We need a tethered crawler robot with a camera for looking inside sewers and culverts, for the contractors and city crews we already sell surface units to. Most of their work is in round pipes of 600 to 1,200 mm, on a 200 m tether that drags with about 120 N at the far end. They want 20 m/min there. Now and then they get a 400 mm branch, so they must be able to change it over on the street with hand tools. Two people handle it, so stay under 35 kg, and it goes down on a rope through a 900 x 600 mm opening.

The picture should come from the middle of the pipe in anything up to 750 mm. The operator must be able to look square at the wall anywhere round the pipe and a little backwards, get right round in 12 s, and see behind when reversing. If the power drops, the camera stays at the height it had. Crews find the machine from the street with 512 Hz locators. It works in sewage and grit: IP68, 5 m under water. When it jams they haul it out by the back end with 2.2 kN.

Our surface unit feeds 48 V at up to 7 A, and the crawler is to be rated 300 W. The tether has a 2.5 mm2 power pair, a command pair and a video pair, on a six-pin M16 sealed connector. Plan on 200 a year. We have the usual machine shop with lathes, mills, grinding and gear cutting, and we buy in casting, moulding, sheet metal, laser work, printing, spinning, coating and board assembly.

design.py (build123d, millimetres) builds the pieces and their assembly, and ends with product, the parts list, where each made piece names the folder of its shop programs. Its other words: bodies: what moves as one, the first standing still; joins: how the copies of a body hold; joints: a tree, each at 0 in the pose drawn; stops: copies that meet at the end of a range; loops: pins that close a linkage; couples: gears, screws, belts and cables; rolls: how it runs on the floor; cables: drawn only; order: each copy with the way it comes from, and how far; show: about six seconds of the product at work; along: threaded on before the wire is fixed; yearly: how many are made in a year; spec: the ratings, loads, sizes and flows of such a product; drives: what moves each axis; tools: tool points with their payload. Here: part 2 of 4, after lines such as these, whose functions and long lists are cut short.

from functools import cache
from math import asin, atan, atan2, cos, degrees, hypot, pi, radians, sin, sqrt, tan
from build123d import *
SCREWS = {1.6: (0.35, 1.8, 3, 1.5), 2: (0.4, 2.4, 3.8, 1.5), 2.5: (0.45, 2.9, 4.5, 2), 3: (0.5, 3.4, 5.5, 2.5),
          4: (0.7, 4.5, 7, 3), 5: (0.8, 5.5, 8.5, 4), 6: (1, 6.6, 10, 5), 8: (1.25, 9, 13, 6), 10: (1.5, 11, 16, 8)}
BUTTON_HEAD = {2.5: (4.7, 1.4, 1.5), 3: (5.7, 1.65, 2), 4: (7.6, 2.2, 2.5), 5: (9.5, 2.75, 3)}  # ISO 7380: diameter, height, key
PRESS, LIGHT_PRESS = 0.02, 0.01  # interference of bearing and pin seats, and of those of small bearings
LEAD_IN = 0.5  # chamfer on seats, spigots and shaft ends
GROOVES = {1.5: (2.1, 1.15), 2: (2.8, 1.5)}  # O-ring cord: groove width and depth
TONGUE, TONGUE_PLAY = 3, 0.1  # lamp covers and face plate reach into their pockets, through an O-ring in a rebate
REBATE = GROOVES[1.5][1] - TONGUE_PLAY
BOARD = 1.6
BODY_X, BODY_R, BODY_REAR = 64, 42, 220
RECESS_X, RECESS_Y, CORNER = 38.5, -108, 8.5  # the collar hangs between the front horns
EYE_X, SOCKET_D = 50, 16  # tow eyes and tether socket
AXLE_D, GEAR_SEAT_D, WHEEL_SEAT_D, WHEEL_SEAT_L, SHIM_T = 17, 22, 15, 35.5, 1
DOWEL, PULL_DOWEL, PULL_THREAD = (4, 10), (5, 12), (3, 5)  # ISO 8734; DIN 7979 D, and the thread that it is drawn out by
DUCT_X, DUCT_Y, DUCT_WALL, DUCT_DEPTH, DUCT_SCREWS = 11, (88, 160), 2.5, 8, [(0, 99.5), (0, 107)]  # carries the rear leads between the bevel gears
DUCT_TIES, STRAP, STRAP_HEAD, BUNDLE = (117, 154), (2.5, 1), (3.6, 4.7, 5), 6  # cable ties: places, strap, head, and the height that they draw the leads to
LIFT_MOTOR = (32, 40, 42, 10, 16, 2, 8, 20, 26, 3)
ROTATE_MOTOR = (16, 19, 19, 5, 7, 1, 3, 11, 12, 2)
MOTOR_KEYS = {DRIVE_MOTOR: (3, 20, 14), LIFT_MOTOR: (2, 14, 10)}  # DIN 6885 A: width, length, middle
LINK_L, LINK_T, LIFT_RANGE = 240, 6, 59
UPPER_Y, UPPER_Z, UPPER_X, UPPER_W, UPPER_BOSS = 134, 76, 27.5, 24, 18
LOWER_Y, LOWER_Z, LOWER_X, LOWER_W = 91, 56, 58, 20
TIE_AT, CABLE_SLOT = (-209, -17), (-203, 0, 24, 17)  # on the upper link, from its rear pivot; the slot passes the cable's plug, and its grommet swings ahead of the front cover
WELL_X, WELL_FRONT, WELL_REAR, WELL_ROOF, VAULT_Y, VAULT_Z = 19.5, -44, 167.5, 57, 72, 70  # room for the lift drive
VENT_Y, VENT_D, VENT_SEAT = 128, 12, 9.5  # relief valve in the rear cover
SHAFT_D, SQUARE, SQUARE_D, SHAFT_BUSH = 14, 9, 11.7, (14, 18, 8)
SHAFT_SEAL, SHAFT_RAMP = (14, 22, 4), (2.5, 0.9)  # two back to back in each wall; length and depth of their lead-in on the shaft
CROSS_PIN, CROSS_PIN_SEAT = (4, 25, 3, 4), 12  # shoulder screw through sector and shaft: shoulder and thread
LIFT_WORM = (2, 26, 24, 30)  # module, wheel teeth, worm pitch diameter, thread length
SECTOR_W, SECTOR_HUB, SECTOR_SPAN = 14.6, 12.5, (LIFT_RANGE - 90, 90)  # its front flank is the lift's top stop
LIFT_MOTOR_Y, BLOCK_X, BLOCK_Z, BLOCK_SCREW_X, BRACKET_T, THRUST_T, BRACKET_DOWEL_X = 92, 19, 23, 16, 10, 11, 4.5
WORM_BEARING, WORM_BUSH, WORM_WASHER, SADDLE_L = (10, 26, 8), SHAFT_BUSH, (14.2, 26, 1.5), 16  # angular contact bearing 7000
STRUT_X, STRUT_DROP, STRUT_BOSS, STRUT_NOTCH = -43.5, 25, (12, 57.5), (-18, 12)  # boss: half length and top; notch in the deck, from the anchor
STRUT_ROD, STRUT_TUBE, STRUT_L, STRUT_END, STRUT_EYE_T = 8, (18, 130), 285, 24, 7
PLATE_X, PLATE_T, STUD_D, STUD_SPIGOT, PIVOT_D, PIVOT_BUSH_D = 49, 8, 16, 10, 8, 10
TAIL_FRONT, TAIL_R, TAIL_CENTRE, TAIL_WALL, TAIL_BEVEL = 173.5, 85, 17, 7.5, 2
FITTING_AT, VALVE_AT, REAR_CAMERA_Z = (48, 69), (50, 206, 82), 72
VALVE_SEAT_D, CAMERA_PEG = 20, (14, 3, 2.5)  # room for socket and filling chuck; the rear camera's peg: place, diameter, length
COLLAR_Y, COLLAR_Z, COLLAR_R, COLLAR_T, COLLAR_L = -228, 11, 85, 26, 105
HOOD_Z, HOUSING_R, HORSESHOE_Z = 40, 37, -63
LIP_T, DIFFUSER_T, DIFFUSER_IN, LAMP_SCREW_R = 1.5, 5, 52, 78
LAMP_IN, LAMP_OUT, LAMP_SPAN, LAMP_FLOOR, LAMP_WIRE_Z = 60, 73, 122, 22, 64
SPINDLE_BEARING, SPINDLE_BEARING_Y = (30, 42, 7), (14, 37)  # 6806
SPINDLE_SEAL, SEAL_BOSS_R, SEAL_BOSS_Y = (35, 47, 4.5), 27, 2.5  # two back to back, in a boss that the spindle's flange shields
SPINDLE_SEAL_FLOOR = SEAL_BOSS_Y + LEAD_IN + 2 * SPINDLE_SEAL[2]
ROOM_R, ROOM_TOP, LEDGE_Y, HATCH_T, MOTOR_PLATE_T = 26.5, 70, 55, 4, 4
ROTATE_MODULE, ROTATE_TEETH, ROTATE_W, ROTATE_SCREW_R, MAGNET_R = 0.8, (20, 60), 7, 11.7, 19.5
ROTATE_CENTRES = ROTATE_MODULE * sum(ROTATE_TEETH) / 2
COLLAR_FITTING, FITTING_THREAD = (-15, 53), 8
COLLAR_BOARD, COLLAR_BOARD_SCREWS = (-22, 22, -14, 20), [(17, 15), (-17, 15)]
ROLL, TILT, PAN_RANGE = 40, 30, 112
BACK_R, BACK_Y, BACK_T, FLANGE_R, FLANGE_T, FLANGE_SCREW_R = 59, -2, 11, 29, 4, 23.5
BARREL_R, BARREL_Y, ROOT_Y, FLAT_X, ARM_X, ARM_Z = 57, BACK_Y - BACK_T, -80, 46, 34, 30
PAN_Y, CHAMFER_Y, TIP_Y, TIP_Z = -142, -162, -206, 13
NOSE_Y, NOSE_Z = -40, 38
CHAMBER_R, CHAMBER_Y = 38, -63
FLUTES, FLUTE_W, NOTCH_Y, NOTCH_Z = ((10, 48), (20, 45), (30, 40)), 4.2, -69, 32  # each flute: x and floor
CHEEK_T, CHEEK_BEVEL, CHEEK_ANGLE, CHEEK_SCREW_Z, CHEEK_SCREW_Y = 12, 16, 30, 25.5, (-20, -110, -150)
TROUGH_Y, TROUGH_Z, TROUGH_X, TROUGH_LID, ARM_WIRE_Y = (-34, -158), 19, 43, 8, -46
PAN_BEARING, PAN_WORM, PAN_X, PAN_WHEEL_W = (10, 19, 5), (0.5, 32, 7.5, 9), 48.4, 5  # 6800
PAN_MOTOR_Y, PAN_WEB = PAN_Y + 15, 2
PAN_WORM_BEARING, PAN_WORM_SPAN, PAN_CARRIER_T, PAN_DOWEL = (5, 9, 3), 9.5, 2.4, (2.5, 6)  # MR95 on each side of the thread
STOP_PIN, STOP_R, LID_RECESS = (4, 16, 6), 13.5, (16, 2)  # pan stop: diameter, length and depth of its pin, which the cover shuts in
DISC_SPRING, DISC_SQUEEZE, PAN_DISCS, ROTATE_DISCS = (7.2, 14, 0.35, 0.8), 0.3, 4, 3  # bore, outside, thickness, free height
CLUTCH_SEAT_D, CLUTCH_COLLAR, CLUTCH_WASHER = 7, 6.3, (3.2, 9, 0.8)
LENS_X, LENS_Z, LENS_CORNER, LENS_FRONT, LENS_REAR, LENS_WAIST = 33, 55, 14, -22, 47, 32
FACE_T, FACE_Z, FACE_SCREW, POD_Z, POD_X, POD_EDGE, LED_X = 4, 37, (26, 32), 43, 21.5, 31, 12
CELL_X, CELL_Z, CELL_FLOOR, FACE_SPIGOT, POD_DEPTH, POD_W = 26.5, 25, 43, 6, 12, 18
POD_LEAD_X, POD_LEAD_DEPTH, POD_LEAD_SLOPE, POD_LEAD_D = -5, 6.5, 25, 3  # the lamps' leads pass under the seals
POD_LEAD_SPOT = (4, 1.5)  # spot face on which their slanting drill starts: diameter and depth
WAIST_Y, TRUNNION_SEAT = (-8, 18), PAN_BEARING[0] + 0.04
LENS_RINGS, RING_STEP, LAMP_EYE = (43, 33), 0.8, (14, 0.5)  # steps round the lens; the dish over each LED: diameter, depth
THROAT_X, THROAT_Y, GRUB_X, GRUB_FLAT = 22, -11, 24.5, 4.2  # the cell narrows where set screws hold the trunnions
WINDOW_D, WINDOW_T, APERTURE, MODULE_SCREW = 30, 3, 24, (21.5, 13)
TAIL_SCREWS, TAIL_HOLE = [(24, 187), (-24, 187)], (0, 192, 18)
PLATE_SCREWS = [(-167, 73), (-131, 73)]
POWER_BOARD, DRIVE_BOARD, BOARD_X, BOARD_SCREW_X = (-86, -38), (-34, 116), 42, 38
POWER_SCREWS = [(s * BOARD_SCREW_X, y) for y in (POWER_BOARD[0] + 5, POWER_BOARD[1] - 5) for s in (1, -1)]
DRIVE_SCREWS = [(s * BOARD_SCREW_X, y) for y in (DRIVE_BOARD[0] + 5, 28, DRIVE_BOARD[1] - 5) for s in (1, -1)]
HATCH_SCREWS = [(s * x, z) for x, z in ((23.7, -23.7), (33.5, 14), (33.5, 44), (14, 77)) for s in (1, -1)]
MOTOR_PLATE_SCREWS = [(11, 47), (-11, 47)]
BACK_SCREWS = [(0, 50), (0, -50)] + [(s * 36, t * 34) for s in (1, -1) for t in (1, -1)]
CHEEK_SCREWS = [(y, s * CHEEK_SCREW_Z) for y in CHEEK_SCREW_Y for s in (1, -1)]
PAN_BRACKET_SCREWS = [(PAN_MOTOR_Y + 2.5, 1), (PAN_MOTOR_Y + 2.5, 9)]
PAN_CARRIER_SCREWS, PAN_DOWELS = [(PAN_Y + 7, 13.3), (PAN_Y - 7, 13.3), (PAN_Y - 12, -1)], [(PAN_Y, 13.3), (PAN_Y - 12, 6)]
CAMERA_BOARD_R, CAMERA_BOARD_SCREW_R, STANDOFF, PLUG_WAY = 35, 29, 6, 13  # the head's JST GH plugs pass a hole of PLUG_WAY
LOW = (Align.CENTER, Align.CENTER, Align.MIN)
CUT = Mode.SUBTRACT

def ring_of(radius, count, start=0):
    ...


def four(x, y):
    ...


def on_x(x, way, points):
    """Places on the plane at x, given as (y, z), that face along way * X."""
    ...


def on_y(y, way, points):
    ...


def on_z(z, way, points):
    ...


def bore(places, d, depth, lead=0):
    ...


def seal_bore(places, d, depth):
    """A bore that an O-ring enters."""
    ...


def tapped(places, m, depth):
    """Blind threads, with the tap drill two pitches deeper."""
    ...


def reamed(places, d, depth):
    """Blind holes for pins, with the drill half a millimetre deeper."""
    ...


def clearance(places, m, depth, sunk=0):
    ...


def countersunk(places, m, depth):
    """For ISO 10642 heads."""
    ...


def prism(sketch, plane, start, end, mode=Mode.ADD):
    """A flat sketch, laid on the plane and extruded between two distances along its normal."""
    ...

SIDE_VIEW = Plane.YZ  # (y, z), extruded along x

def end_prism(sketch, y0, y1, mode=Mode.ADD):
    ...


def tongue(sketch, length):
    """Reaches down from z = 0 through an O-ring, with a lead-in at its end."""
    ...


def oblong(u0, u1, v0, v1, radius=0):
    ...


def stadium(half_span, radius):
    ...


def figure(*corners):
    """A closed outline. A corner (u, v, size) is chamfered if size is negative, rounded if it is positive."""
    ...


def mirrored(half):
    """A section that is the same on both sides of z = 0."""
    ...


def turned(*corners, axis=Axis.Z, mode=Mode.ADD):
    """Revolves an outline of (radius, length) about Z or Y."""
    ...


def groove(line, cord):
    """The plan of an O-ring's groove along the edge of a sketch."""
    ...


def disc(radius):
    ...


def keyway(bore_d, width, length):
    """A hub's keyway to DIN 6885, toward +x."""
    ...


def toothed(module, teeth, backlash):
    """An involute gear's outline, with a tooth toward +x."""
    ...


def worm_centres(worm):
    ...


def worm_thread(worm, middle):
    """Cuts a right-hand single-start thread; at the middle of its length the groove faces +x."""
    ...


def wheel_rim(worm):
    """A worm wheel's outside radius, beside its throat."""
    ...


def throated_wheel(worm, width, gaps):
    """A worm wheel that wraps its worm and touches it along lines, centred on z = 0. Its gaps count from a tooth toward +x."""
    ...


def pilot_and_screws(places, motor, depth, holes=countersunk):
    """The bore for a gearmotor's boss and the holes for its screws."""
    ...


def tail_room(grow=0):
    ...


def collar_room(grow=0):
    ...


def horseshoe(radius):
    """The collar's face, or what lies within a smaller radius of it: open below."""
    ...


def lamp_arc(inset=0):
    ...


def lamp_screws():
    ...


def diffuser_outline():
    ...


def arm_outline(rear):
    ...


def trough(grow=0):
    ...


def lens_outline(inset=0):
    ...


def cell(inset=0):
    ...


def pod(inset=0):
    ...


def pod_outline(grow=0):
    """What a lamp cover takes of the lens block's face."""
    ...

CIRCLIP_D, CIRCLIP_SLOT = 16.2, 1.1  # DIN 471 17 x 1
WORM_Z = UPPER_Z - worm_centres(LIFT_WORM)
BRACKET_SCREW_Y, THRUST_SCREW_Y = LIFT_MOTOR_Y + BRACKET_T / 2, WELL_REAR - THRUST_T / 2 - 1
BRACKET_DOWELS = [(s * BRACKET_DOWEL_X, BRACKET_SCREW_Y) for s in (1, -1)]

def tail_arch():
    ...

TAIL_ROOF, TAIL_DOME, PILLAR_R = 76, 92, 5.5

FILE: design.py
@cache
def make_rear_housing():
    with BuildPart() as tail:
        end_prism(tail_arch(), TAIL_FRONT, BODY_REAR)
        chamfer(tail.faces().sort_by(Axis.Y)[-1].edges().sort_by(Axis.Z)[1:], TAIL_BEVEL)
        with BuildSketch() as room:
            add(tail_room())
            for x, y in TAIL_SCREWS:
                add(oblong(x - PILLAR_R, x + PILLAR_R, TAIL_FRONT - 10, y + PILLAR_R, PILLAR_R - 0.5), mode=CUT)
            fillet([v for v in room.vertices() if abs(v.Y - TAIL_FRONT - TAIL_WALL) < 0.01 and abs(v.X) < 40], 5.2)
        extrude(Plane.XY.offset(BODY_R) * room.sketch, amount=TAIL_ROOF - BODY_R, mode=CUT)
        prism(oblong(-17, 17, TAIL_FRONT + TAIL_WALL + 2, BODY_REAR - TAIL_WALL, 5.5), Plane.XY, TAIL_ROOF, TAIL_DOME, CUT)
        prism(groove(tail_room(3.5), 2), Plane.XY, BODY_R, BODY_R + GROOVES[2][1], CUT)
        tapped(on_z(BODY_R, -1, TAIL_SCREWS), 5, 12.5)
        bore(on_y(TAIL_FRONT, -1, [FITTING_AT]), 12, TAIL_WALL + 4)  # M12 x 1.5
        bore(on_y(BODY_REAR, 1, [(0, REAR_CAMERA_Z)]), 12.2, TAIL_WALL)
        bore(on_y(BODY_REAR, 1, [(CAMERA_PEG[0], REAR_CAMERA_Z)]), CAMERA_PEG[1] + 0.1, CAMERA_PEG[2] + 0.5)
        bore(on_z(VALVE_AT[2] + 14, 1, [VALVE_AT[:2]]), VALVE_SEAT_D, 14)
        bore(on_z(VALVE_AT[2], 1, [VALVE_AT[:2]]), 6, VALVE_AT[2] - TAIL_ROOF)  # M6
    return tail.part


def lift_shaft_blank():
    r, corner, end = SHAFT_D / 2 - 0.015, SQUARE_D / 2, UPPER_X + LINK_T - 0.3
    with BuildPart() as blank:
        turned(*mirrored([(0, end), (corner, end, -LEAD_IN), (corner, UPPER_X), (r - SHAFT_RAMP[1], UPPER_X), (r, UPPER_X - SHAFT_RAMP[0])]))
        tapped(on_z(end, 1, [(0, 0)]) + on_z(-end, -1, [(0, 0)]), 5, 9)
    return blank.part


@cache
def make_lift_shaft():
    """The seals' lips pass over its squares without touching them, and climb a ramp of 20 degrees."""
    flat = SQUARE / 2 - 0.03
    with BuildPart() as shaft:
        add(lift_shaft_blank())
        for s in (1, -1):
            prism(disc(SHAFT_D) - oblong(-flat, flat, -flat, flat), Plane.XY, s * UPPER_X, s * (UPPER_X + LINK_T), CUT)
        bore(on_y(SHAFT_D / 2, 1, [(0, 0)]), CROSS_PIN[0] + 0.02, SHAFT_D)
    return shaft.part


SECTOR_GAPS = range(-3, 7)  # counted from the tooth that hangs straight down


def sector_outline(tip):
    """The worm wheel's blank: its x is the chassis's y, and the teeth hang below the hub."""
    ends = [(2 * tip * sin(radians(a)), -2 * tip * cos(radians(a))) for a in SECTOR_SPAN]
    with BuildSketch() as sketch:
        add(figure((0, 0), ends[0], (2 * tip, -2 * tip), ends[1]))
        Circle(tip, mode=Mode.INTERSECT)
        Circle(SECTOR_HUB)
        fillet([v for v in sketch.vertices() if v.center().length < SECTOR_HUB + 1], 4.5)
    return sketch.sketch


@cache
def make_worm_sector():
    """Throated, and run in with its worm."""
    with BuildPart() as sector:
        add(throated_wheel(LIFT_WORM, SECTOR_W, SECTOR_GAPS), rotation=(0, 0, -90))
        prism(sector_outline(wheel_rim(LIFT_WORM) + 1), Plane.XY, -SECTOR_W, SECTOR_W, Mode.INTERSECT)
        bore(on_z(SECTOR_W / 2, 1, [(0, 0)]), SHAFT_D, SECTOR_W, 0.3)
        d, length, m, thread = CROSS_PIN
        seat = on_y(CROSS_PIN_SEAT, 1, [(0, 0)])
        bore(on_y(SECTOR_HUB, 1, [(0, 0)]), 7, SECTOR_HUB - CROSS_PIN_SEAT)
        reamed(seat, d + 0.02, length + 0.2)
        tapped(seat, m, length + thread + 0.8)
    return sector.part


WORM_START = LIFT_MOTOR_Y + LIFT_MOTOR[5] + 0.3
WORM_NECK, WORM_KEYWAY, WORM_SOCKET = LIFT_MOTOR_Y + BRACKET_T + WORM_WASHER[2] + 0.1 - WORM_START, 15, 19
WORM_MIDDLE, WORM_SHOULDER, WORM_SHANK, WORM_NECK_D = UPPER_Y - WORM_START, WELL_REAR - THRUST_T - WORM_START, 18, WORM_BUSH[0] - 0.03


@cache
def make_lift_worm():
    """Runs in a bush and an angular contact bearing, so that the motor's keyed shaft only turns it."""
    tip, half, shank = LIFT_WORM[2] / 2 + LIFT_WORM[0], LIFT_WORM[3] / 2, WORM_SHANK / 2
    neck, journal, end = WORM_NECK_D / 2, WORM_BEARING[0] / 2, WORM_SHOULDER + WORM_BEARING[2]
    with BuildPart() as worm:
        turned((0, 0), (neck, 0, -LEAD_IN), (neck, WORM_NECK), (shank, WORM_NECK, -0.3), (shank, WORM_MIDDLE - half), (tip, WORM_MIDDLE - half, -2), (tip, WORM_MIDDLE + half, -2),
               (shank, WORM_MIDDLE + half), (shank, WORM_SHOULDER, -1), (journal, WORM_SHOULDER), (journal, end, -LEAD_IN), (0, end))
        worm_thread(LIFT_WORM, WORM_MIDDLE)
        bore(on_z(0, -1, [(0, 0)]), LIFT_MOTOR[6] + 0.02, WORM_SOCKET, 0.3)
        keyway(LIFT_MOTOR[6], MOTOR_KEYS[LIFT_MOTOR][0], WORM_KEYWAY)
    return worm.part


def worm_block(thickness, screw_z):
    """A block that hangs from the well's roof; the worm's axis is its z."""
    prism(oblong(-BLOCK_X, BLOCK_X, BLOCK_Z - WORM_Z, WELL_ROOF - WORM_Z), Plane.XY, 0, thickness)
    clearance(on_y(WELL_ROOF - WORM_Z, 1, [(s * BLOCK_SCREW_X, screw_z) for s in (1, -1)]), 3, WELL_ROOF - BLOCK_Z)


@cache
def make_lift_motor_bracket():
    """Its dowels take the worm's thrust when the camera is pushed up."""
    with BuildPart() as bracket:
        worm_block(BRACKET_T, BRACKET_T / 2)
        prism(oblong(-BLOCK_X, BLOCK_X, 6, WELL_ROOF - WORM_Z) - disc(LIFT_MOTOR[0] / 2 + 0.3), Plane.XY, -SADDLE_L, 0)
        pilot_and_screws(on_z(BRACKET_T, 1, [(0, 0)]), LIFT_MOTOR, BRACKET_T)
        bore(on_z(BRACKET_T, 1, [(0, 0)]), WORM_BUSH[1], WORM_BUSH[2], 0.2)
        reamed(on_y(WELL_ROOF - WORM_Z, 1, [(x, y - LIFT_MOTOR_Y) for x, y in BRACKET_DOWELS]), DOWEL[0] - PRESS, DOWEL[1] / 2)
    return bracket.part


@cache
def make_thrust_block():
    """Takes the worm's thrust to the well's rear wall."""
    with BuildPart() as block:
        worm_block(THRUST_T, WELL_REAR - THRUST_SCREW_Y)
        chamfer(block.faces().sort_by(Axis.Z)[0].edges().filter_by(Axis.Y), 3)
        bore(on_z(THRUST_T, 1, [(0, 0)]), WORM_BEARING[1] - LIGHT_PRESS, WORM_BEARING[2], 0.3)
        bore(on_z(THRUST_T, 1, [(0, 0)]), 21, THRUST_T)
    return block.part


@cache
def make_upper_link():
    with BuildPart() as link:
        with BuildSketch() as plan:
            with Locations((-LINK_L / 2, 0)):
                SlotCenterToCenter(LINK_L, UPPER_W)
            Circle(UPPER_BOSS)
            with Locations(CABLE_SLOT[:2]):
                Circle(15)
            with Locations(TIE_AT):
                Circle(6)
            fillet([v for v in plan.vertices() if -LINK_L + 1 < v.X < -1], 5)
            with Locations(CABLE_SLOT[:2]):
                SlotOverall(*CABLE_SLOT[2:], mode=CUT)
            Rectangle(SQUARE, SQUARE, mode=CUT)
        extrude(amount=LINK_T / 2, both=True)
        bore(on_z(LINK_T / 2, 1, [(-LINK_L, 0)]), PIVOT_BUSH_D, LINK_T)
        clearance(on_z(LINK_T / 2, 1, [TIE_AT]), 4, LINK_T)
    return link.part


@cache
def make_lower_link():
    with BuildPart() as link:
        with BuildSketch():
            with Locations((-LINK_L / 2, 0)):
                SlotCenterToCenter(LINK_L, LOWER_W)
        extrude(amount=LINK_T / 2, both=True)
        bore(on_z(LINK_T / 2, 1, [(0, 0), (-LINK_L, 0)]), PIVOT_BUSH_D, LINK_T)
    return link.part


CAP_R, CAP_T = 14, 5


@cache
def make_link_cap():
    with BuildPart() as cap:
        turned((0, 0), (CAP_R, 0), (CAP_R, CAP_T, -2), (0, CAP_T))
        countersunk(on_z(CAP_T, 1, [(0, 0)]), 5, CAP_T)
    return cap.part


@cache
def make_tie_rod():
    with BuildPart() as rod:
        turned((0, -UPPER_X), (4, -UPPER_X, -0.3), (4, UPPER_X, -0.3), (0, UPPER_X))
        tapped(on_z(UPPER_X, 1, [(0, 0)]) + on_z(-UPPER_X, -1, [(0, 0)]), 4, 8)
    return rod.part


UPPER_FRONT, LOWER_FRONT = (UPPER_Y - LINK_L, UPPER_Z), (LOWER_Y - LINK_L, LOWER_Z)


@cache
def make_pivot_plate():
    """(y, z) of the chassis, with the lift down: its lower edge then rests on the body."""
    y, z = UPPER_FRONT
    with BuildPart() as plate:
        prism(figure((-176, BODY_R, 4), (-128, BODY_R, 8), (y + 11, z - 12, 6), (y + 11, z + 11, 5), (y - 16, z + 11, 3), (y - 16, 80, 3), (-176, 80, 3)), Plane.XY, -PLATE_T / 2, PLATE_T / 2)
        clearance(on_z(PLATE_T / 2, 1, PLATE_SCREWS), 5, PLATE_T)
        bore(on_z(PLATE_T / 2, 1, [UPPER_FRONT]), STUD_SPIGOT, PLATE_T)
        bore(on_z(PLATE_T / 2, 1, [LOWER_FRONT]), 6, PLATE_T)  # M6
    return plate.part


STUD_SHOULDER = UPPER_X + LINK_T + 1.2 - PLATE_X
STRUT_SPACER = (STUD_SPIGOT + 0.2, 15, 5)


def stud(*collar):
    """z counts from the pivot plate's inner face."""
    tip, r, spigot = UPPER_X - 1 - PLATE_X, PIVOT_D / 2 - 0.02, STUD_SPIGOT / 2 - 0.01
    with BuildPart() as pin:
        turned((0, tip), (r, tip, -LEAD_IN), (r, STUD_SHOULDER), *collar, (STUD_D / 2, 0, -0.3), (spigot, 0), (spigot, PLATE_T - 0.5, -0.3), (0, PLATE_T - 0.5))
        tapped(on_z(PLATE_T - 0.5, 1, [(0, 0)]), 5, 11)
    return pin.part


@cache
def make_pivot_stud():
    return stud((STUD_D / 2, STUD_SHOULDER, -LEAD_IN))


@cache
def make_strut_stud():
    """The right one also carries the gas spring's eye."""
    seat, collar = STUD_SPIGOT / 2 - 0.02, STRUT_EYE_T / 2 - STRUT_X + 0.3 - PLATE_X
    return stud((seat, STUD_SHOULDER, -0.3), (seat, collar), (STUD_D / 2, collar, -0.3))


# ---------------------------------------------------------------- collar

GEAR_Y = SPINDLE_BEARING_Y[1] + SPINDLE_BEARING[2]


def hood_outline():
    with BuildSketch() as sketch:
        Circle(COLLAR_R)
        add(oblong(-PLATE_X, PLATE_X, HOOD_Z, COLLAR_R + 1), mode=Mode.INTERSECT)
        add(oblong(-HOUSING_R, HOUSING_R, 0, HOOD_Z))
        Circle(HOUSING_R)
        fillet([sketch.vertices().sort_by_distance((s * HOUSING_R, HOOD_Z, 0))[0] for s in (1, -1)], CORNER)
    return sketch.sketch


@cache
def make_collar():
    seat, lip = (SPINDLE_BEARING[1] - PRESS) / 2, COLLAR_R - LIP_T
    front, rear = SPINDLE_BEARING_Y
    with BuildPart() as collar:
        end_prism(horseshoe(COLLAR_R), 0, COLLAR_T)
        end_prism(hood_outline(), COLLAR_T, COLLAR_L)
        turned((0, 0), (lip, 0), (lip, DIFFUSER_T), (SEAL_BOSS_R, DIFFUSER_T), (SEAL_BOSS_R, SEAL_BOSS_Y), (SPINDLE_SEAL[1] / 2, SEAL_BOSS_Y, -LEAD_IN),
               (SPINDLE_SEAL[1] / 2, SPINDLE_SEAL_FLOOR), (seat, SPINDLE_SEAL_FLOOR, -LEAD_IN),
               (seat, front + SPINDLE_BEARING[2]), (19, front + SPINDLE_BEARING[2]), (19, rear), (seat, rear), (seat, GEAR_Y, -LEAD_IN), (ROOM_R, GEAR_Y),
               (ROOM_R, LEDGE_Y), (0, LEDGE_Y), axis=Axis.Y, mode=CUT)
        end_prism(lamp_arc(), DIFFUSER_T, LAMP_FLOOR, CUT)
        end_prism(lamp_arc(-REBATE), DIFFUSER_T, DIFFUSER_T + GROOVES[1.5][0], CUT)
        with BuildSketch() as hollow:  # open to the water behind the barrel
            Circle(LAMP_IN - 4)
            Circle(SEAL_BOSS_R + 1, mode=CUT)
            add(oblong(-COLLAR_R, COLLAR_R, -COLLAR_R, -34), mode=CUT)
            add(oblong(-20, 20, -COLLAR_R, 0), mode=CUT)
            fillet([v for v in hollow.vertices() if v.Y < -1], 6.5)
        end_prism(hollow.sketch, DIFFUSER_T, LAMP_FLOOR, CUT)
        tapped(on_y(DIFFUSER_T, -1, lamp_screws()), 3, 7)
        # Room for the rotate drive and the slip ring
        end_prism(collar_room(), LEDGE_Y, COLLAR_L, CUT)
        bore(on_y(LEDGE_Y, 1, [(0, ROTATE_CENTRES)]), 22, LEDGE_Y - GEAR_Y)
        bore(on_y(GEAR_Y, 1, [(0, ROTATE_CENTRES)]), DISC_SPRING[1] + 2, 4)
        bore(on_y(LEDGE_Y, 1, [(0, LAMP_WIRE_Z)]), 6, LEDGE_Y - DIFFUSER_T)
        tapped(on_y(LEDGE_Y, 1, MOTOR_PLATE_SCREWS), 4, 9.5)
        end_prism(groove(collar_room(3), 1.5), COLLAR_L - GROOVES[1.5][1], COLLAR_L, CUT)
        tapped(on_y(COLLAR_L, 1, HATCH_SCREWS), 3, 7)
        for s in (1, -1):
            tapped(on_x(s * PLATE_X, s, [(y - COLLAR_Y, z - COLLAR_Z) for y, z in PLATE_SCREWS]), 5, 9.5)
    return collar.part


@cache
def make_diffuser():
    with BuildPart() as ring:
        prism(diffuser_outline(), Plane.XY, 0, DIFFUSER_T)
        add(tongue(lamp_arc(TONGUE_PLAY), TONGUE))
        clearance(on_z(DIFFUSER_T, 1, lamp_screws()), 3, DIFFUSER_T, DIFFUSER_T / 2)
    return ring.part


HATCH_BOSS = FITTING_THREAD - HATCH_T


@cache
def make_collar_hatch():
    with BuildPart() as hatch:
        prism(collar_room(HOUSING_R - ROOM_R), Plane.XY, -HATCH_T, 0)
        prism(collar_room(-0.1), Plane.XY, 0, 1)
        clearance(on_z(0, 1, HATCH_SCREWS), 3, HATCH_T)
        with Locations(COLLAR_FITTING):
            Cylinder(9.5, HATCH_BOSS, align=LOW)
        with Locations(*COLLAR_BOARD_SCREWS):
            Cylinder(4.5, HATCH_BOSS, align=LOW)
        tapped(on_z(HATCH_BOSS, 1, COLLAR_BOARD_SCREWS), 3, 5.2)
        bore(on_z(-HATCH_T, -1, [COLLAR_FITTING]), 12, FITTING_THREAD)  # M12 x 1.5
    return hatch.part


SLIP_RING, SLIP_RING_Y = (15.5, 20, 6, 9), 31  # case diameter and length, rotor diameter and length; the case sits in the spindle
HALL_AT = (0, -MAGNET_R)


@cache
def make_rotate_motor_plate():
    """z points forward, from the face that carries the motor."""
    with BuildPart() as plate:
        with BuildSketch():
            add(collar_room(-0.05))
            add(oblong(-40, 40, 54, 90), mode=CUT)
        extrude(amount=MOTOR_PLATE_T)
        front = on_z(MOTOR_PLATE_T, 1, [(0, ROTATE_CENTRES)])
        pilot_and_screws(front, ROTATE_MOTOR, MOTOR_PLATE_T)
        clearance(on_z(MOTOR_PLATE_T, 1, MOTOR_PLATE_SCREWS), 4, MOTOR_PLATE_T)
        bore(on_z(MOTOR_PLATE_T, 1, [(0, 0)]), PLUG_WAY, MOTOR_PLATE_T)
        bore(on_z(MOTOR_PLATE_T, 1, [HALL_AT]), 4.1, MOTOR_PLATE_T)
    return plate.part


SPINDLE_PILOT, SPINDLE_SEAL_R, SPINDLE_RAMP, SLIP_RING_SEAT = 20, 14, (2.2, 1.1), SLIP_RING[0] + 0.1
SPINDLE_SEAT_D = SPINDLE_BEARING[0] - 0.01


@cache
def make_spindle():
    """z counts back from the barrel's back plate."""
    land, r, pilot = SPINDLE_SEAL[0] / 2, SPINDLE_SEAT_D / 2, SPINDLE_PILOT / 2 - 0.02
    shoulder, floor, end = SPINDLE_BEARING_Y[0] - BACK_Y, SLIP_RING_Y - BACK_Y, GEAR_Y + 1.9 - BACK_Y
    with BuildPart() as spindle:
        turned((PLUG_WAY / 2, -3, -LEAD_IN), (pilot, -3, -LEAD_IN), (pilot, 0), (FLANGE_R, 0, -0.3), (FLANGE_R, FLANGE_T, -0.3), (land, FLANGE_T),
               (land, shoulder - SPINDLE_RAMP[0]), (land - SPINDLE_RAMP[1], shoulder), (r, shoulder), (r, end, -LEAD_IN),
               (SLIP_RING_SEAT / 2, end, -LEAD_IN), (SLIP_RING_SEAT / 2, floor), (PLUG_WAY / 2, floor))
        countersunk(on_z(FLANGE_T, 1, ring_of(FLANGE_SCREW_R, 4, 45)), 4, FLANGE_T)
        tapped(on_z(end, 1, ring_of(ROTATE_SCREW_R, 4, 45)), 3, 7.5)
    return spindle.part


SPACER_Y, SPACER_D = SPINDLE_BEARING_Y[0] + SPINDLE_BEARING[2], (30.1, 33.5)
ROTOR_SLEEVE = (5.8, PLUG_WAY + 0.2, MOTOR_PLATE_T)  # slit silicone bush that keeps the slip ring's rotor still: bore, outside, length


@cache
def make_bearing_spacer():
    with BuildPart() as spacer:
        Cylinder(SPACER_D[1] / 2, SPINDLE_BEARING_Y[1] - SPACER_Y, align=LOW)
        bore(on_z(0, -1, [(0, 0)]), SPACER_D[0], SPINDLE_BEARING_Y[1] - SPACER_Y, 0.3)
    return spacer.part


GEAR_BORE = SLIP_RING[0] + 0.3


@cache
def make_rotate_gear():
    """Bolted to the spindle's end, it clamps both inner rings and their spacer."""
    top = ROTATE_W + 1
    with BuildPart() as gear:
        prism(toothed(ROTATE_MODULE, ROTATE_TEETH[1], 0.06), Plane.XY, 1, top)
        Cylinder(SPACER_D[1] / 2, top, align=LOW)
        bore(on_z(0, -1, [(0, 0)]), SPINDLE_BEARING[0] + 0.06, 2, 0.3)
        bore(on_z(top, 1, [(0, 0)]), GEAR_BORE, top)
        countersunk(on_z(top, 1, ring_of(ROTATE_SCREW_R, 4, 45)), 3, top)
        bore(on_z(top, 1, [(0, MAGNET_R)]), 3.1, 2)
    return gear.part


def disc_pack(count):
    """The fitted height of nested disc springs."""
    return DISC_SPRING[3] + (count - 1) * DISC_SPRING[2] - DISC_SQUEEZE


HUB_START, HUB_GRUB, PINION_AT, PINION_W = MOTOR_PLATE_T + 0.3, MOTOR_PLATE_T + 2.4, MOTOR_PLATE_T + 4.5, 6  # from the rotate motor's face
HUB_END = PINION_AT + PINION_W + disc_pack(ROTATE_DISCS)


@cache
def make_rotate_clutch_hub():
    """The pinion slips on it at 0.45 N m, 1.35 at the head, if the fork is knocked or twisted."""
    seat = CLUTCH_SEAT_D / 2 - 0.015
    with BuildPart() as hub:
        turned((0, HUB_START), (CLUTCH_COLLAR, HUB_START, -0.2), (CLUTCH_COLLAR, PINION_AT), (seat, PINION_AT), (seat, HUB_END, -0.2), (0, HUB_END))
        bore(on_z(HUB_START, -1, [(0, 0)]), ROTATE_MOTOR[6] + 0.02, ROTATE_MOTOR[7] + 0.2 - HUB_START, 0.3)
        bore(on_z(HUB_END, 1, [(0, 0)]), 3, HUB_END - HUB_START)  # M3
        bore(on_x(CLUTCH_COLLAR, 1, [(0, HUB_GRUB)]), 2.5, CLUTCH_COLLAR)  # M2.5
    return hub.part


@cache
def make_rotate_pinion():
    with BuildPart() as gear:
        prism(toothed(ROTATE_MODULE, ROTATE_TEETH[0], 0.06), Plane.XY, 0, PINION_W)
        bore(on_z(0, -1, [(0, 0)]), CLUTCH_SEAT_D, PINION_W, 0.3)
    return gear.part


# ---------------------------------------------------------------- camera head

BACK_SEAL_R = 41.5


@cache
def make_barrel_back():
    """z points forward, from its rear face."""
    pilot = CHAMBER_R - 0.03
    with BuildPart() as back:
        turned((SPINDLE_PILOT / 2, 0, -LEAD_IN), (BACK_R, 0, -LEAD_IN), (BACK_R, BACK_T, -2), (pilot, BACK_T), (pilot, BACK_T + 2, -LEAD_IN),
               (pilot - 3, BACK_T + 2), (pilot - 3, BACK_T), (SPINDLE_PILOT / 2, BACK_T, -LEAD_IN))
        prism(groove(disc(BACK_SEAL_R), 1.5), Plane.XY, BACK_T - GROOVES[1.5][1], BACK_T, CUT)
        prism(groove(disc(SPINDLE_SEAL_R), 1.5), Plane.XY, 0, GROOVES[1.5][1], CUT)
        clearance(on_z(0, -1, BACK_SCREWS), 4, BACK_T, 5.5)
        tapped(on_z(0, -1, ring_of(FLANGE_SCREW_R, 4, 45)), 4, 7.2)
        tapped(on_z(BACK_T, 1, ring_of(CAMERA_BOARD_SCREW_R, 4)), 3, 7)
    return back.part


def nose(s):
    """What the rounded nose takes off the barrel, above (s = 1) or below (s = -1) the arms."""
    with BuildSketch() as sketch:
        with BuildLine():
            start = Line((NOSE_Y, s * (BARREL_R + 5)), (NOSE_Y, s * BARREL_R))
            TangentArc(start @ 1, (ROOT_Y, s * NOSE_Z), tangent=(-1, 0))
            Polyline((ROOT_Y, s * NOSE_Z), (ROOT_Y, s * ARM_Z), (TIP_Y - 5, s * ARM_Z), (TIP_Y - 5, s * (BARREL_R + 5)), start @ 0)
        make_face()
    return sketch.sketch


HEAD_VALVE_Y, HEAD_VENT_Y, HEAD_VALVE_SEAT, RELIEF_X = -34, -52, 46, TROUGH_X - PAN_BEARING[2] - 0.3

@cache
def make_fork_barrel():
    with BuildPart() as fork:
        end_prism(disc(BARREL_R), BARREL_Y, ROOT_Y)
        prism(oblong(-FLAT_X, FLAT_X, 0, TIP_Y), Plane.XY, -BARREL_R, BARREL_R, Mode.INTERSECT)
        prism(arm_outline(ROOT_Y), SIDE_VIEW, -FLAT_X, FLAT_X)
        prism(oblong(-ARM_X, ARM_X, ROOT_Y, TIP_Y - 20, 6.5), Plane.XY, -BARREL_R, BARREL_R, CUT)
        for s in (1, -1):
            prism(nose(s), SIDE_VIEW, -BARREL_R, BARREL_R, CUT)
            for x, floor in [(t * x, floor) for x, floor in FLUTES for t in (1, -1)]:  # cooling flutes
                prism(oblong(x - FLUTE_W / 2, x + FLUTE_W / 2, 0, ROOT_Y - 3), Plane.XY, s * floor, s * BARREL_R, CUT)
                prism(oblong(x - FLUTE_W / 2, x + FLUTE_W / 2, NOTCH_Y, ROOT_Y - 8, 2.05), Plane.XY, s * NOTCH_Z, s * BARREL_R, CUT)
            # Drive trough, seal groove and trunnion bore of each arm
            prism(trough(), SIDE_VIEW, s * TROUGH_X, s * FLAT_X, CUT)
            prism(groove(trough(2.2), 1.5), SIDE_VIEW, s * (FLAT_X - GROOVES[1.5][1]), s * FLAT_X, CUT)
            bore(on_x(s * TROUGH_X, s, [(PAN_Y, 0)]), PAN_BEARING[1] - LIGHT_PRESS, PAN_BEARING[2], 0.3)
            bore(on_x(s * TROUGH_X, s, [(PAN_Y, 0)]), 15, TROUGH_X - RELIEF_X)
            seal_bore(on_x(s * RELIEF_X, s, [(PAN_Y, 0)]), PAN_BEARING[0] + 0.1, RELIEF_X - ARM_X)
            bore(on_x(s * TROUGH_X, s, [(ARM_WIRE_Y, 0)]), 14, 9)
            tapped(on_x(s * FLAT_X, s, CHEEK_SCREWS), 3, 7)
        prism(oblong(-6, 6, 0, BARREL_Y - 6, 2.5), Plane.XY, BARREL_R - 3, BARREL_R, CUT)  # shows which side is up
        tapped(on_x(TROUGH_X, 1, PAN_BRACKET_SCREWS + PAN_CARRIER_SCREWS), 2.5, 6.3)
        reamed(on_x(TROUGH_X, 1, PAN_DOWELS), PAN_DOWEL[0] - PRESS, PAN_DOWEL[1] - PAN_CARRIER_T)
        reamed(on_x(-TROUGH_X, -1, [(PAN_Y - STOP_R, 0)]), STOP_PIN[0] - PRESS, STOP_PIN[2])
        bore(on_y(BARREL_Y, 1, [(0, 0)]), 2 * CHAMBER_R, BARREL_Y - CHAMBER_Y, LEAD_IN)
        tapped(on_y(BARREL_Y, 1, BACK_SCREWS), 4, 8)
        for y, seat in ((HEAD_VALVE_Y, VALVE_SEAT_D), (HEAD_VENT_Y, VENT_D + 1)):  # fill valve, M6, and relief valve, M6 x 0.75
            bore(on_z(-BARREL_R, -1, [(0, y)]), seat, BARREL_R - HEAD_VALVE_SEAT)
            bore(on_z(-BARREL_R, -1, [(0, y)]), 6, BARREL_R - CHAMBER_R + 1)
    return fork.part


CHEEK_EDGE = CHEEK_T - CHEEK_BEVEL * tan(radians(CHEEK_ANGLE))
CHEEK_SEAT = 2.3


@cache
def make_arm_cover():
    """(y, z) of the head; its z counts out from the arm."""
    with BuildPart() as cheek:
        prism(arm_outline(BARREL_Y), Plane.XY, 0, CHEEK_T)
        corners = [(BARREL_Y, ARM_Z), (CHAMFER_Y, ARM_Z), (TIP_Y, TIP_Z), (TIP_Y, -TIP_Z), (CHAMFER_Y, -ARM_Z), (BARREL_Y, -ARM_Z)]
        bevel = figure((0, CHEEK_EDGE), (CHEEK_BEVEL, CHEEK_T), (0, CHEEK_T))
        for a, b in zip(corners, corners[1:]):  # the bevel runs round the long edges and the tip
            way = (Vector(b) - Vector(a)).normalized()
            prism(bevel, Plane(Vector(a), x_dir=Vector(0, 0, 1).cross(way), z_dir=way), -LINK_L, LINK_L, CUT)
        prism(trough(), Plane.XY, 0, TROUGH_LID, CUT)
        bore(on_z(TROUGH_LID, -1, [(PAN_Y, 0)]), *LID_RECESS)  # over the trunnion
        clearance(on_z(CHEEK_T, 1, CHEEK_SCREWS), 3, CHEEK_T, CHEEK_T - CHEEK_SEAT)
    return cheek.part


TRUNNION_BORE, PAN_SEAL_X, PAN_SEAL_ROOT = 5, (29.5, 35.5), 7.6  # an O-ring in the lens block, and one that turns in the arm
CLUTCH_X, FINGER_X, FINGER_R = PAN_X + PAN_WHEEL_W / 2 + disc_pack(PAN_DISCS), (TROUGH_X + 0.4, TROUGH_X + 3), STOP_R + 1


def trunnion(*outer_end):
    """z counts from the head's middle plane. It slides into the lens block, where a set screw in its notch clocks it and centres the block."""
    r, root = PAN_BEARING[0] / 2, PAN_SEAL_ROOT / 2
    grooves = [corner for x in PAN_SEAL_X for corner in ((r, x - 1), (root, x - 1), (root, x + 1), (r, x + 1))]
    turned((0, THROAT_X), (r, THROAT_X, -0.4), *grooves, (r, TROUGH_X), (CLUTCH_COLLAR, TROUGH_X), *outer_end)
    prism(oblong(-2 * r, -GRUB_FLAT, -r, r), Plane.XY, GRUB_X - 1.55, GRUB_X + 1.55, CUT)


@cache
def make_drive_trunnion():
    """The worm wheel slips on it at 0.6 N m if the lens block is knocked."""
    seat, collar = CLUTCH_SEAT_D / 2 - 0.015, PAN_X - PAN_WHEEL_W / 2
    with BuildPart() as pin:
        trunnion((CLUTCH_COLLAR, collar), (seat, collar), (seat, CLUTCH_X, -0.2), (0, CLUTCH_X))
        tapped(on_z(CLUTCH_X, 1, [(0, 0)]), 3, 6.5)
    return pin.part


@cache
def make_cable_trunnion():
    """Hollow for the leads. Its finger, toward +x, meets the stop pin at both ends of the swing."""
    half = radians(180 - PAN_RANGE) - asin(STOP_PIN[0] / 2 / STOP_R)
    with BuildPart() as pin:
        trunnion((CLUTCH_COLLAR, FINGER_X[1]), (0, FINGER_X[1]))
        with BuildSketch() as finger:
            add(figure((0, 0), (FINGER_R, -FINGER_R * tan(half)), (FINGER_R, FINGER_R * tan(half))))
            Circle(FINGER_R, mode=Mode.INTERSECT)
            Circle(CLUTCH_COLLAR)
            fillet([v for v in finger.vertices() if v.center().length < CLUTCH_COLLAR + 1 and v.X > 0], 2.6)
        prism(finger.sketch, Plane.XY, *FINGER_X)
        bore(on_z(FINGER_X[1], 1, [(0, 0)]) + on_z(THROAT_X, -1, [(0, 0)]), TRUNNION_BORE, FINGER_X[1] - THROAT_X, LEAD_IN)
    return pin.part


@cache
def make_pan_wheel():
    """A gear cutter's throated wheel, whose teeth are too fine to mill."""
    with BuildPart() as wheel:
        add(throated_wheel(PAN_WORM, PAN_WHEEL_W, range(PAN_WORM[1])))
        bore(on_z(PAN_WHEEL_W / 2, 1, [(0, 0)]), CLUTCH_SEAT_D, PAN_WHEEL_W, 0.3)
    return wheel.part


PAN_WORM_END = PAN_WORM_SPAN + PAN_WORM_BEARING[2]
PAN_WORM_HUB, PAN_WORM_GRUB, PAN_WORM_SOCKET, PAN_WORM_Z = 6.2, -7.2, 8.5, -worm_centres(PAN_WORM)


@cache
def make_pan_worm():
    """z points forward from the middle of its thread."""
    tip, half, hub, journal = PAN_WORM[2] / 2 + PAN_WORM[0], PAN_WORM[3] / 2, PAN_WORM_HUB / 2, PAN_WORM_BEARING[0] / 2
    with BuildPart() as worm:
        turned(*mirrored([(0, PAN_WORM_END), (journal, PAN_WORM_END, -0.2), (journal, PAN_WORM_SPAN), (hub, PAN_WORM_SPAN), (hub, half), (tip, half, -0.6)]))
        worm_thread(PAN_WORM, 0)
        bore(on_z(-PAN_WORM_END, -1, [(0, 0)]), 3.02, PAN_WORM_SOCKET)
        bore(on_y(hub, 1, [(0, PAN_WORM_GRUB)]), 2, hub)  # M2
    return worm.part


@cache
def make_pan_worm_carrier():
    """Dowelled to the trough's floor, it takes the worm's thrust and side load. (y, z) of the head."""
    front, rear, low, high = PAN_Y - PAN_WORM_END - 2.5, PAN_Y + PAN_WORM_END, 0.4 - TROUGH_Z, 2 * (PAN_X - TROUGH_X)
    mouth = on_x(rear, 1, [(PAN_WORM_Z, high / 2)])
    with BuildPart() as carrier:
        prism(figure((front, low, 4.2), (rear, low), (rear, 17.5, 1), (front, 17.5, 4.2)), Plane.XY, 0, high)
        prism(oblong(front - 1, rear + 1, PAN_WORM_Z + 6.3, TROUGH_Z), Plane.XY, PAN_CARRIER_T, high, CUT)
        prism(oblong(PAN_Y - PAN_WORM_SPAN, PAN_Y + PAN_WORM_SPAN, -TROUGH_Z, 0), Plane.XY, PAN_CARRIER_T, high, CUT)
        prism(oblong(PAN_Y - PAN_WORM_SPAN, PAN_Y + PAN_WORM_SPAN, PAN_WORM_Z - 4.2, PAN_WORM_Z + 6.3, 1.6), Plane.XY, 0, high, CUT)
        bore(on_z(high, 1, [(PAN_Y, 0)]), 14.4, high)
        bore(mouth, PAN_WORM_BEARING[1] + 0.02, 2 * PAN_WORM_END)
        bore(mouth, 7.5, 2 * PAN_WORM_END + 0.6)
        clearance(on_z(PAN_CARRIER_T, 1, PAN_CARRIER_SCREWS), 2.5, PAN_CARRIER_T)
        bore(on_z(PAN_CARRIER_T, 1, PAN_DOWELS), PAN_DOWEL[0] + 0.02, PAN_CARRIER_T)
    return carrier.part


@cache
def make_pan_motor_bracket():
    """(y, z) of the head."""
    y, z, high = PAN_MOTOR_Y, PAN_WORM_Z, 2 * (PAN_X - TROUGH_X)
    with BuildPart() as bracket:
        prism(figure((y - PAN_WEB, z - 6.5), (y, z - 6.5), (y, z + 8.5, 1.6), (y + 7, z + 8.5, 1), (y + 7, 13, 1), (y - PAN_WEB, 13, 1)), Plane.XY, 0, high)
        clearance(on_z(high, 1, PAN_BRACKET_SCREWS), 2.5, high)
        bore(on_z(high, 1, PAN_BRACKET_SCREWS), 5, high - 4)
        bore(on_x(y, 1, [(z, high / 2)]), 4.2, PAN_WEB)
        countersunk(on_x(y - PAN_WEB, -1, [(z + t * 4.5, high / 2) for t in (1, -1)]), 1.6, PAN_WEB)
    return bracket.part


POD_BOSS, POD_LEAD_START, POD_LEAD_END = 5.5, -2, 13


def pod_lead(s, along):
    """A point on the slanting hole from the upper (s = 1) or lower pod to the camera's cell, counted from the pod's wall."""
    slope = radians(POD_LEAD_SLOPE)
    return Vector(POD_LEAD_X, LENS_FRONT + POD_LEAD_DEPTH + along * sin(slope), s * (POD_Z - POD_W / 2 - along * cos(slope)))


@cache
def make_lens_block():
    with BuildPart() as block:
        end_prism(lens_outline(), LENS_FRONT, LENS_REAR)
        half = [(LENS_FRONT, LENS_Z), (WAIST_Y[0], LENS_Z), (WAIST_Y[1], LENS_WAIST, 10), (LENS_REAR, LENS_WAIST, 6)]
        prism(figure(*half, *[(y, -z, *r) for y, z, *r in half[::-1]]), SIDE_VIEW, -LENS_X, LENS_X, Mode.INTERSECT)
        end_prism(cell(), LENS_FRONT, THROAT_Y, CUT)
        end_prism(oblong(-THROAT_X, THROAT_X, -CELL_Z, CELL_Z, CORNER), THROAT_Y, CELL_FLOOR, CUT)
        end_prism(cell(-REBATE), LENS_FRONT, LENS_FRONT + GROOVES[1.5][0], CUT)
        for s in (1, -1):
            at = Pos(0, s * POD_Z)
            end_prism(at * pod(-REBATE), LENS_FRONT, LENS_FRONT + GROOVES[1.5][0], CUT)
            end_prism(at * pod(), LENS_FRONT, LENS_FRONT + TONGUE, CUT)
            end_prism(at * (pod() - disc(POD_BOSS / 2)), LENS_FRONT, LENS_FRONT + POD_DEPTH, CUT)
            for d, depth in (POD_LEAD_SPOT, (POD_LEAD_D, POD_LEAD_END)):
                bore([Plane(pod_lead(s, POD_LEAD_START), z_dir=pod_lead(s, 0) - pod_lead(s, 1)).location], d, depth - POD_LEAD_START)
            seal_bore(on_x(s * LENS_X, s, [(0, 0)]), TRUNNION_SEAT, LENS_X - THROAT_X)
            bore(on_y(THROAT_Y, -1, [(s * GRUB_X, 0)]), 3, -THROAT_Y)  # M3
        tapped(on_y(LENS_FRONT, -1, four(*FACE_SCREW)), 3, 7.5)
        tapped(on_y(LENS_FRONT + TONGUE, -1, [(0, POD_Z), (0, -POD_Z)]), 2.5, 6.5)
    return block.part


WINDOW_SEAT = WINDOW_T + GROOVES[1.5][1]


@cache
def make_face_plate():
    """z points forward, from the face that lies on the lens block."""
    with BuildPart() as plate:
        with BuildSketch():
            add(lens_outline(0.5))
            add(pod_outline(0.1), mode=CUT)
            add(pod_outline(0.1), rotation=180, mode=CUT)
        extrude(amount=FACE_T)
        add(tongue(cell(TONGUE_PLAY), FACE_SPIGOT))
        for k, d in enumerate(LENS_RINGS, 1):
            bore(on_z(FACE_T, 1, [(0, 0)]), d, k * RING_STEP)
        bore(on_z(FACE_T - len(LENS_RINGS) * RING_STEP, 1, [(0, 0)]), APERTURE, FACE_T + FACE_SPIGOT, 2.5)
        bore(on_z(-FACE_SPIGOT, -1, [(0, 0)]), WINDOW_D + 0.4, WINDOW_SEAT)
        countersunk(on_z(FACE_T, 1, four(*FACE_SCREW)), 3, FACE_T)
        tapped(on_z(-FACE_SPIGOT, -1, four(*MODULE_SCREW)), 2, 5)
    return plate.part


@cache
def make_lamp_cover():
    with BuildPart() as cover:
        with BuildSketch():
            add(lens_outline(0.5))
            add(pod_outline(-0.1), mode=Mode.INTERSECT)
        extrude(amount=FACE_T - 1)
        with BuildSketch():
            with Locations((0, POD_Z - 0.3)):
                RectangleRounded(2 * POD_X - 1, 22, 9)
        extrude(amount=FACE_T)
        add(tongue(Pos(0, POD_Z) * pod(TONGUE_PLAY), TONGUE))
        clearance(on_z(FACE_T, 1, [(0, POD_Z)]), 2.5, FACE_T + TONGUE)
        bore(on_z(FACE_T, 1, [(LED_X, POD_Z), (-LED_X, POD_Z)]), *LAMP_EYE)
    return cover.part


# ---------------------------------------------------------------- circuit boards


def bare_board(outline, holes, d=3.2):
    with BuildPart() as board:
        prism(outline, Plane.XY, 0, BOARD)
        if holes:
            bore(on_z(BOARD, 1, holes), d, BOARD)
    return board.part


@cache
def make_power_board():
    return bare_board(oblong(-BOARD_X, BOARD_X, *POWER_BOARD, 4), POWER_SCREWS)


@cache
def make_drive_board():
    return bare_board(oblong(-BOARD_X, BOARD_X, *DRIVE_BOARD, 4), DRIVE_SCREWS)


@cache
def make_camera_board():
    return bare_board(disc(CAMERA_BOARD_R) - disc(PLUG_WAY / 2), ring_of(CAMERA_BOARD_SCREW_R, 4))


@cache
def make_collar_board():
    return bare_board(oblong(*COLLAR_BOARD, 4), COLLAR_BOARD_SCREWS)


@cache
def make_ring_board():
    return bare_board(lamp_arc(0.3) - Pos(0, LAMP_WIRE_Z) * disc(2), [])


@cache
def make_pod_board():
    return bare_board(pod(0.3) - disc(POD_BOSS / 2 + 0.25), [])


# ---------------------------------------------------------------- bought parts

FLAT_KEY = {1.6: 0.9, 2: 1.3, 3: 2, 4: 2.5, 5: 3}  # keys of countersunk screws


def hexagon(across):
    with BuildSketch() as sketch:
        RegularPolygon(across / 2, 6, major_radius=False)
    return sketch.sketch


@cache
def cap_screw(m, length):  # ISO 4762
    with BuildPart() as screw:
        turned((0, -length), (m / 2, -length, -0.12 * m), (m / 2, 0), (SCREWS[m][2] / 2, 0), (SCREWS[m][2] / 2, m, -0.1 * m), (0, m))
        prism(hexagon(SCREWS[m][3]), Plane.XY, 0.45 * m, m, CUT)
    return screw.part


@cache
def flat_screw(m, length):  # ISO 10642
    with BuildPart() as screw:
        turned((0, -length), (m / 2, -length, -0.1 * m), (m / 2, -0.62 * m), (1.12 * m, 0), (0, 0))
        prism(hexagon(FLAT_KEY[m]), Plane.XY, -0.44 * m, 0, CUT)
    return screw.part


@cache
def button_screw(m, length):  # ISO 7380
    d, high, key = BUTTON_HEAD[m]
    with BuildPart() as screw:
        with BuildSketch(Plane.XZ):
            with BuildLine():
                Polyline((0.4 * m, high), (0, high), (0, -length), (0.38 * m, -length), (m / 2, 0.12 * m - length), (m / 2, 0), (d / 2, 0), (d / 2, 0.15 * high))
                RadiusArc((0.4 * m, high), (d / 2, 0.15 * high), 0.55 * d)
            make_face()
        revolve(axis=Axis.Z)
        prism(hexagon(key), Plane.XY, 0.3 * high, high, CUT)
    return screw.part


@cache
def set_screw(m, length):  # ISO 4026
    with BuildPart() as screw:
        turned((0, -length), (m / 2, -length, -0.12 * m), (m / 2, 0), (0, 0))
        prism(hexagon(m / 2), Plane.XY, -0.39 * length, 0, CUT)
    return screw.part


@cache
def sleeve(inside, outside, length, edge=0):
    """A washer, bush or pin, standing on z = 0."""
    with BuildPart() as ring:
        turned((inside / 2, 0), (outside / 2, 0, -edge) if edge else (outside / 2, 0), (outside / 2, length, -edge) if edge else (outside / 2, length), (inside / 2, length))
    return ring.part


RACE = 0.32  # the inner ring's share of a ball bearing's section


@cache
def inner_ring(size):
    r, race, w = size[0] / 2, (size[0] + RACE * (size[1] - size[0])) / 2, size[2]
    with BuildPart() as ring:
        turned((r, 0, -0.3), (race, 0), (race, w), (r, w, -0.3))
    return ring.part


@cache
def outer_ring(size):
    race, r, w = (size[0] + RACE * (size[1] - size[0])) / 2 + 0.05, size[1] / 2, size[2]
    land = r - RACE * (size[1] - size[0]) / 2
    with BuildPart() as ring:
        turned((race, 0.3), (land, 0.3), (land, 0), (r, 0, -0.3), (r, w, -0.3), (land, w), (land, w - 0.3), (race, w - 0.3))
    return ring.part


@cache
def shaft_seal(size):  # DIN 3760, the air side on z = 0
    r, room, w = size[0] / 2, (size[1] - size[0]) / 2, size[2]
    case = [(0.93, 0), (1, 0.1), (1, 0.9), (0.93, 1), (0.76, 1), (0.72, 0.95), (0.72, 0.28)]
    lip = [(0.3, 0.28), (0.25, 0.42), (0.4, 0.6), (0.36, 0.88), (0.23, 0.95), (0, 0.72), (0.205, 0.28), (0.22, 0)]
    with BuildPart() as seal:
        turned(*[(r + a * room, b * w) for a, b in case], *[(r + a * w, b * w) for a, b in lip])
    return seal.part


@cache
def o_ring(inside, cord):
    with BuildPart() as ring:
        Torus((inside + cord) / 2, cord / 2)
    return ring.part


def o_ring_along(line, cord):
    """An O-ring as it lies in a groove that isn't round."""
    path = line.face().outer_wire()
    with BuildPart() as ring:
        with BuildSketch(Plane(path @ 0, z_dir=path % 0)):
            Circle(cord / 2)
        sweep(path=path)
    return ring.part


@cache
def parallel_key(width, length):  # DIN 6885 A, lying on z = 0 along x
    with BuildPart() as key:
        prism(stadium((length - width) / 2, width / 2), Plane.XY, 0, width)
    return key.part


def make_pull_dowel():  # DIN 7979 D, with a flat that lets the air out of a blind hole
    d, length = PULL_DOWEL
    with BuildPart() as pin:
        add(sleeve(0, d, length, 0.4))
        bore(on_z(length, 1, [(0, 0)]), *PULL_THREAD)
        prism(oblong(-d, d, d / 2 - 0.1, d), Plane.XY, 0, length, CUT)
    return pin.part


def make_cable_tie():
    """Drawn shut round the duct, with its tail cut off."""
    (wide, thick), low = STRAP, -DUCT_WALL - BUNDLE
    with BuildPart() as tie:
        end_prism(oblong(-DUCT_X - thick, DUCT_X + thick, low - thick, thick, thick) - oblong(-DUCT_X, DUCT_X, low, 0), -wide / 2, wide / 2)
        with Locations((-DUCT_X - STRAP_HEAD[0] / 2, 0, low / 2)):
            Box(*STRAP_HEAD)
    return tie.part


def make_axle_shim():
    with BuildPart() as shim:
        turned((WHEEL_SEAT_D / 2, 0, -LEAD_IN), (10.5, 0), (10.5, SHIM_T), (WHEEL_SEAT_D / 2, SHIM_T))
    return shim.part


def make_circlip():  # DIN 471 17 x 1
    r = CIRCLIP_D / 2
    with BuildPart() as clip:
        with BuildSketch():
            with Locations((0, 0.45)):
                Circle(r + 1.85)
            add(oblong(-5, 5, -r - 3.3, -r / 2, 1.5))
            Circle(r, mode=CUT)
            add(oblong(-1.65, 1.65, -2 * r, 0), mode=CUT)
            with Locations((3.35, -r - 1.4), (-3.35, -r - 1.4)):
                Circle(0.85, mode=CUT)
        extrude(amount=1)
    return clip.part


BUSH_FLANGE, PIVOT_BUSH_L, PIVOT_SCREW = 1, 7.5, (PIVOT_D, 8, 6, 7.5)


def make_pivot_bush():
    with BuildPart() as bush:
        turned((PIVOT_D / 2 + 0.02, 0), (7.5, 0), (7.5, BUSH_FLANGE), (PIVOT_BUSH_D / 2, BUSH_FLANGE), (PIVOT_BUSH_D / 2, PIVOT_BUSH_L, -0.3), (PIVOT_D / 2 + 0.02, PIVOT_BUSH_L))
    return bush.part


@cache
def shoulder_screw(d, length, m, thread):
    """The shoulder stands on z = 0."""
    head, high, key = {4: (6, 3, 2), 8: (13, 5.5, 4)}[d]
    with BuildPart() as screw:
        turned((0, -thread), (m / 2, -thread, -0.1 * m), (m / 2, 0), (d / 2 - 0.01, 0, -0.2), (d / 2 - 0.01, length), (head / 2, length), (head / 2, length + high, -0.5), (0, length + high))
        prism(hexagon(key), Plane.XY, length + 0.4 * high, length + high, CUT)
    return screw.part


def make_disc_spring():
    """As sold; its outer edge stands on z = 0."""
    inside, outside, thick, high = DISC_SPRING
    with BuildPart() as spring:
        turned((outside / 2, 0, 0.1), (outside / 2, thick, 0.1), (inside / 2, high, 0.1), (inside / 2, high - thick, 0.1))
    return spring.part


STRUT_SPAN = sqrt(LINK_L**2 + STRUT_DROP**2)  # between the eyes, with the lift down


def strut_eye(hole, outside):
    """Round the origin, with its neck along z."""
    prism(disc(outside / 2) + oblong(-5, 5, 0, STRUT_END) - disc(hole / 2), SIDE_VIEW, -STRUT_EYE_T / 2, STRUT_EYE_T / 2)


def make_gas_spring_rod():
    with BuildPart() as rod:
        strut_eye(PIVOT_D + 0.1, 14)
        turned((0, STRUT_END), (STRUT_ROD / 2, STRUT_END), (STRUT_ROD / 2, STRUT_L - STRUT_END - STRUT_TUBE[1] + 18), (0, STRUT_L - STRUT_END - STRUT_TUBE[1] + 18))
    return rod.part


def make_gas_spring_tube():
    r, end = STRUT_TUBE[0] / 2, STRUT_END + STRUT_TUBE[1]
    with BuildPart() as tube:
        strut_eye(STUD_SPIGOT + 0.1, 17)
        turned((0, STRUT_END), (r, STRUT_END, 3.5), (r, end, 1.5), (0, end))
        bore(on_z(end, 1, [(0, 0)]), STRUT_ROD + 0.1, STRUT_TUBE[1] - 6)
    return tube.part


def make_link_grommet():
    length, high = CABLE_SLOT[2:]
    with BuildPart() as grommet:
        prism(stadium((length - high) / 2, high / 2 + 1.5), Plane.XY, -LINK_T / 2 - 1, LINK_T / 2 + 1)
        prism(stadium((length - high) / 2, high) - stadium((length - high) / 2, high / 2), Plane.XY, -LINK_T / 2, LINK_T / 2, CUT)
        prism(stadium((length - high) / 2, high / 2 - 1.5), Plane.XY, -LINK_T, LINK_T, CUT)
    return grommet.part


def make_standoff():
    with BuildPart() as standoff:
        prism(hexagon(5.5), Plane.XY, 0, STANDOFF)
        turned((0, -6), (1.5, -6, -0.3), (1.5, 0), (0, 0))
        bore(on_z(STANDOFF, 1, [(0, 0)]), 3, 4.5)
    return standoff.part


def make_eye_bolt():  # DIN 580 M10
    with BuildPart() as bolt:
        turned((0, -17), (5, -17, -0.9), (5, 0), (12.5, 0), (12.5, 3.6), (2.8, 8), (0, 8))
        with Locations(Location((0, 0, 22.5), (90, 0, 0))):
            Torus(17.5, 5)
    return bolt.part


def inner_socket(d, start, end):
    """The keyed socket on the inner end of a feed-through, which passes its hole; the inner lead is plugged on afterwards."""
    turned((0, end), (d / 2, end, -0.3), (d / 2, start), (0, start))
    prism(disc(d / 2 - 0.8) - oblong(-0.8, 0.8, d / 2 - 1.8, d), Plane.XY, end, end + 4, CUT)


def make_tether_socket():  # M16 x 1.5
    with BuildPart() as socket:
        turned((0, -14), (SOCKET_D / 2, -14, -1), (SOCKET_D / 2, 0), (11, 0), (11, 24, -1), (8, 24), (8, 12), (0, 12))
        prism(hexagon(27), Plane.XY, 0, 7)
        inner_socket(14, -14, -24)
        prism(oblong(-1.5, 1.5, 6.5, 9), Plane.XY, 12, 22)  # indexing tab
        with Locations(*on_z(12, 1, ring_of(4.5, 6))):
            Cylinder(0.8, 8, align=LOW)
    return socket.part


FITTING_L, COUPLING, CABLE_END, HEADER_L = 32, (6, 11), 13, 14
ELBOW_AT, ELBOW_ANGLE, ELBOW_L, ELBOW_CLOCK = 14, 45, 13, 10
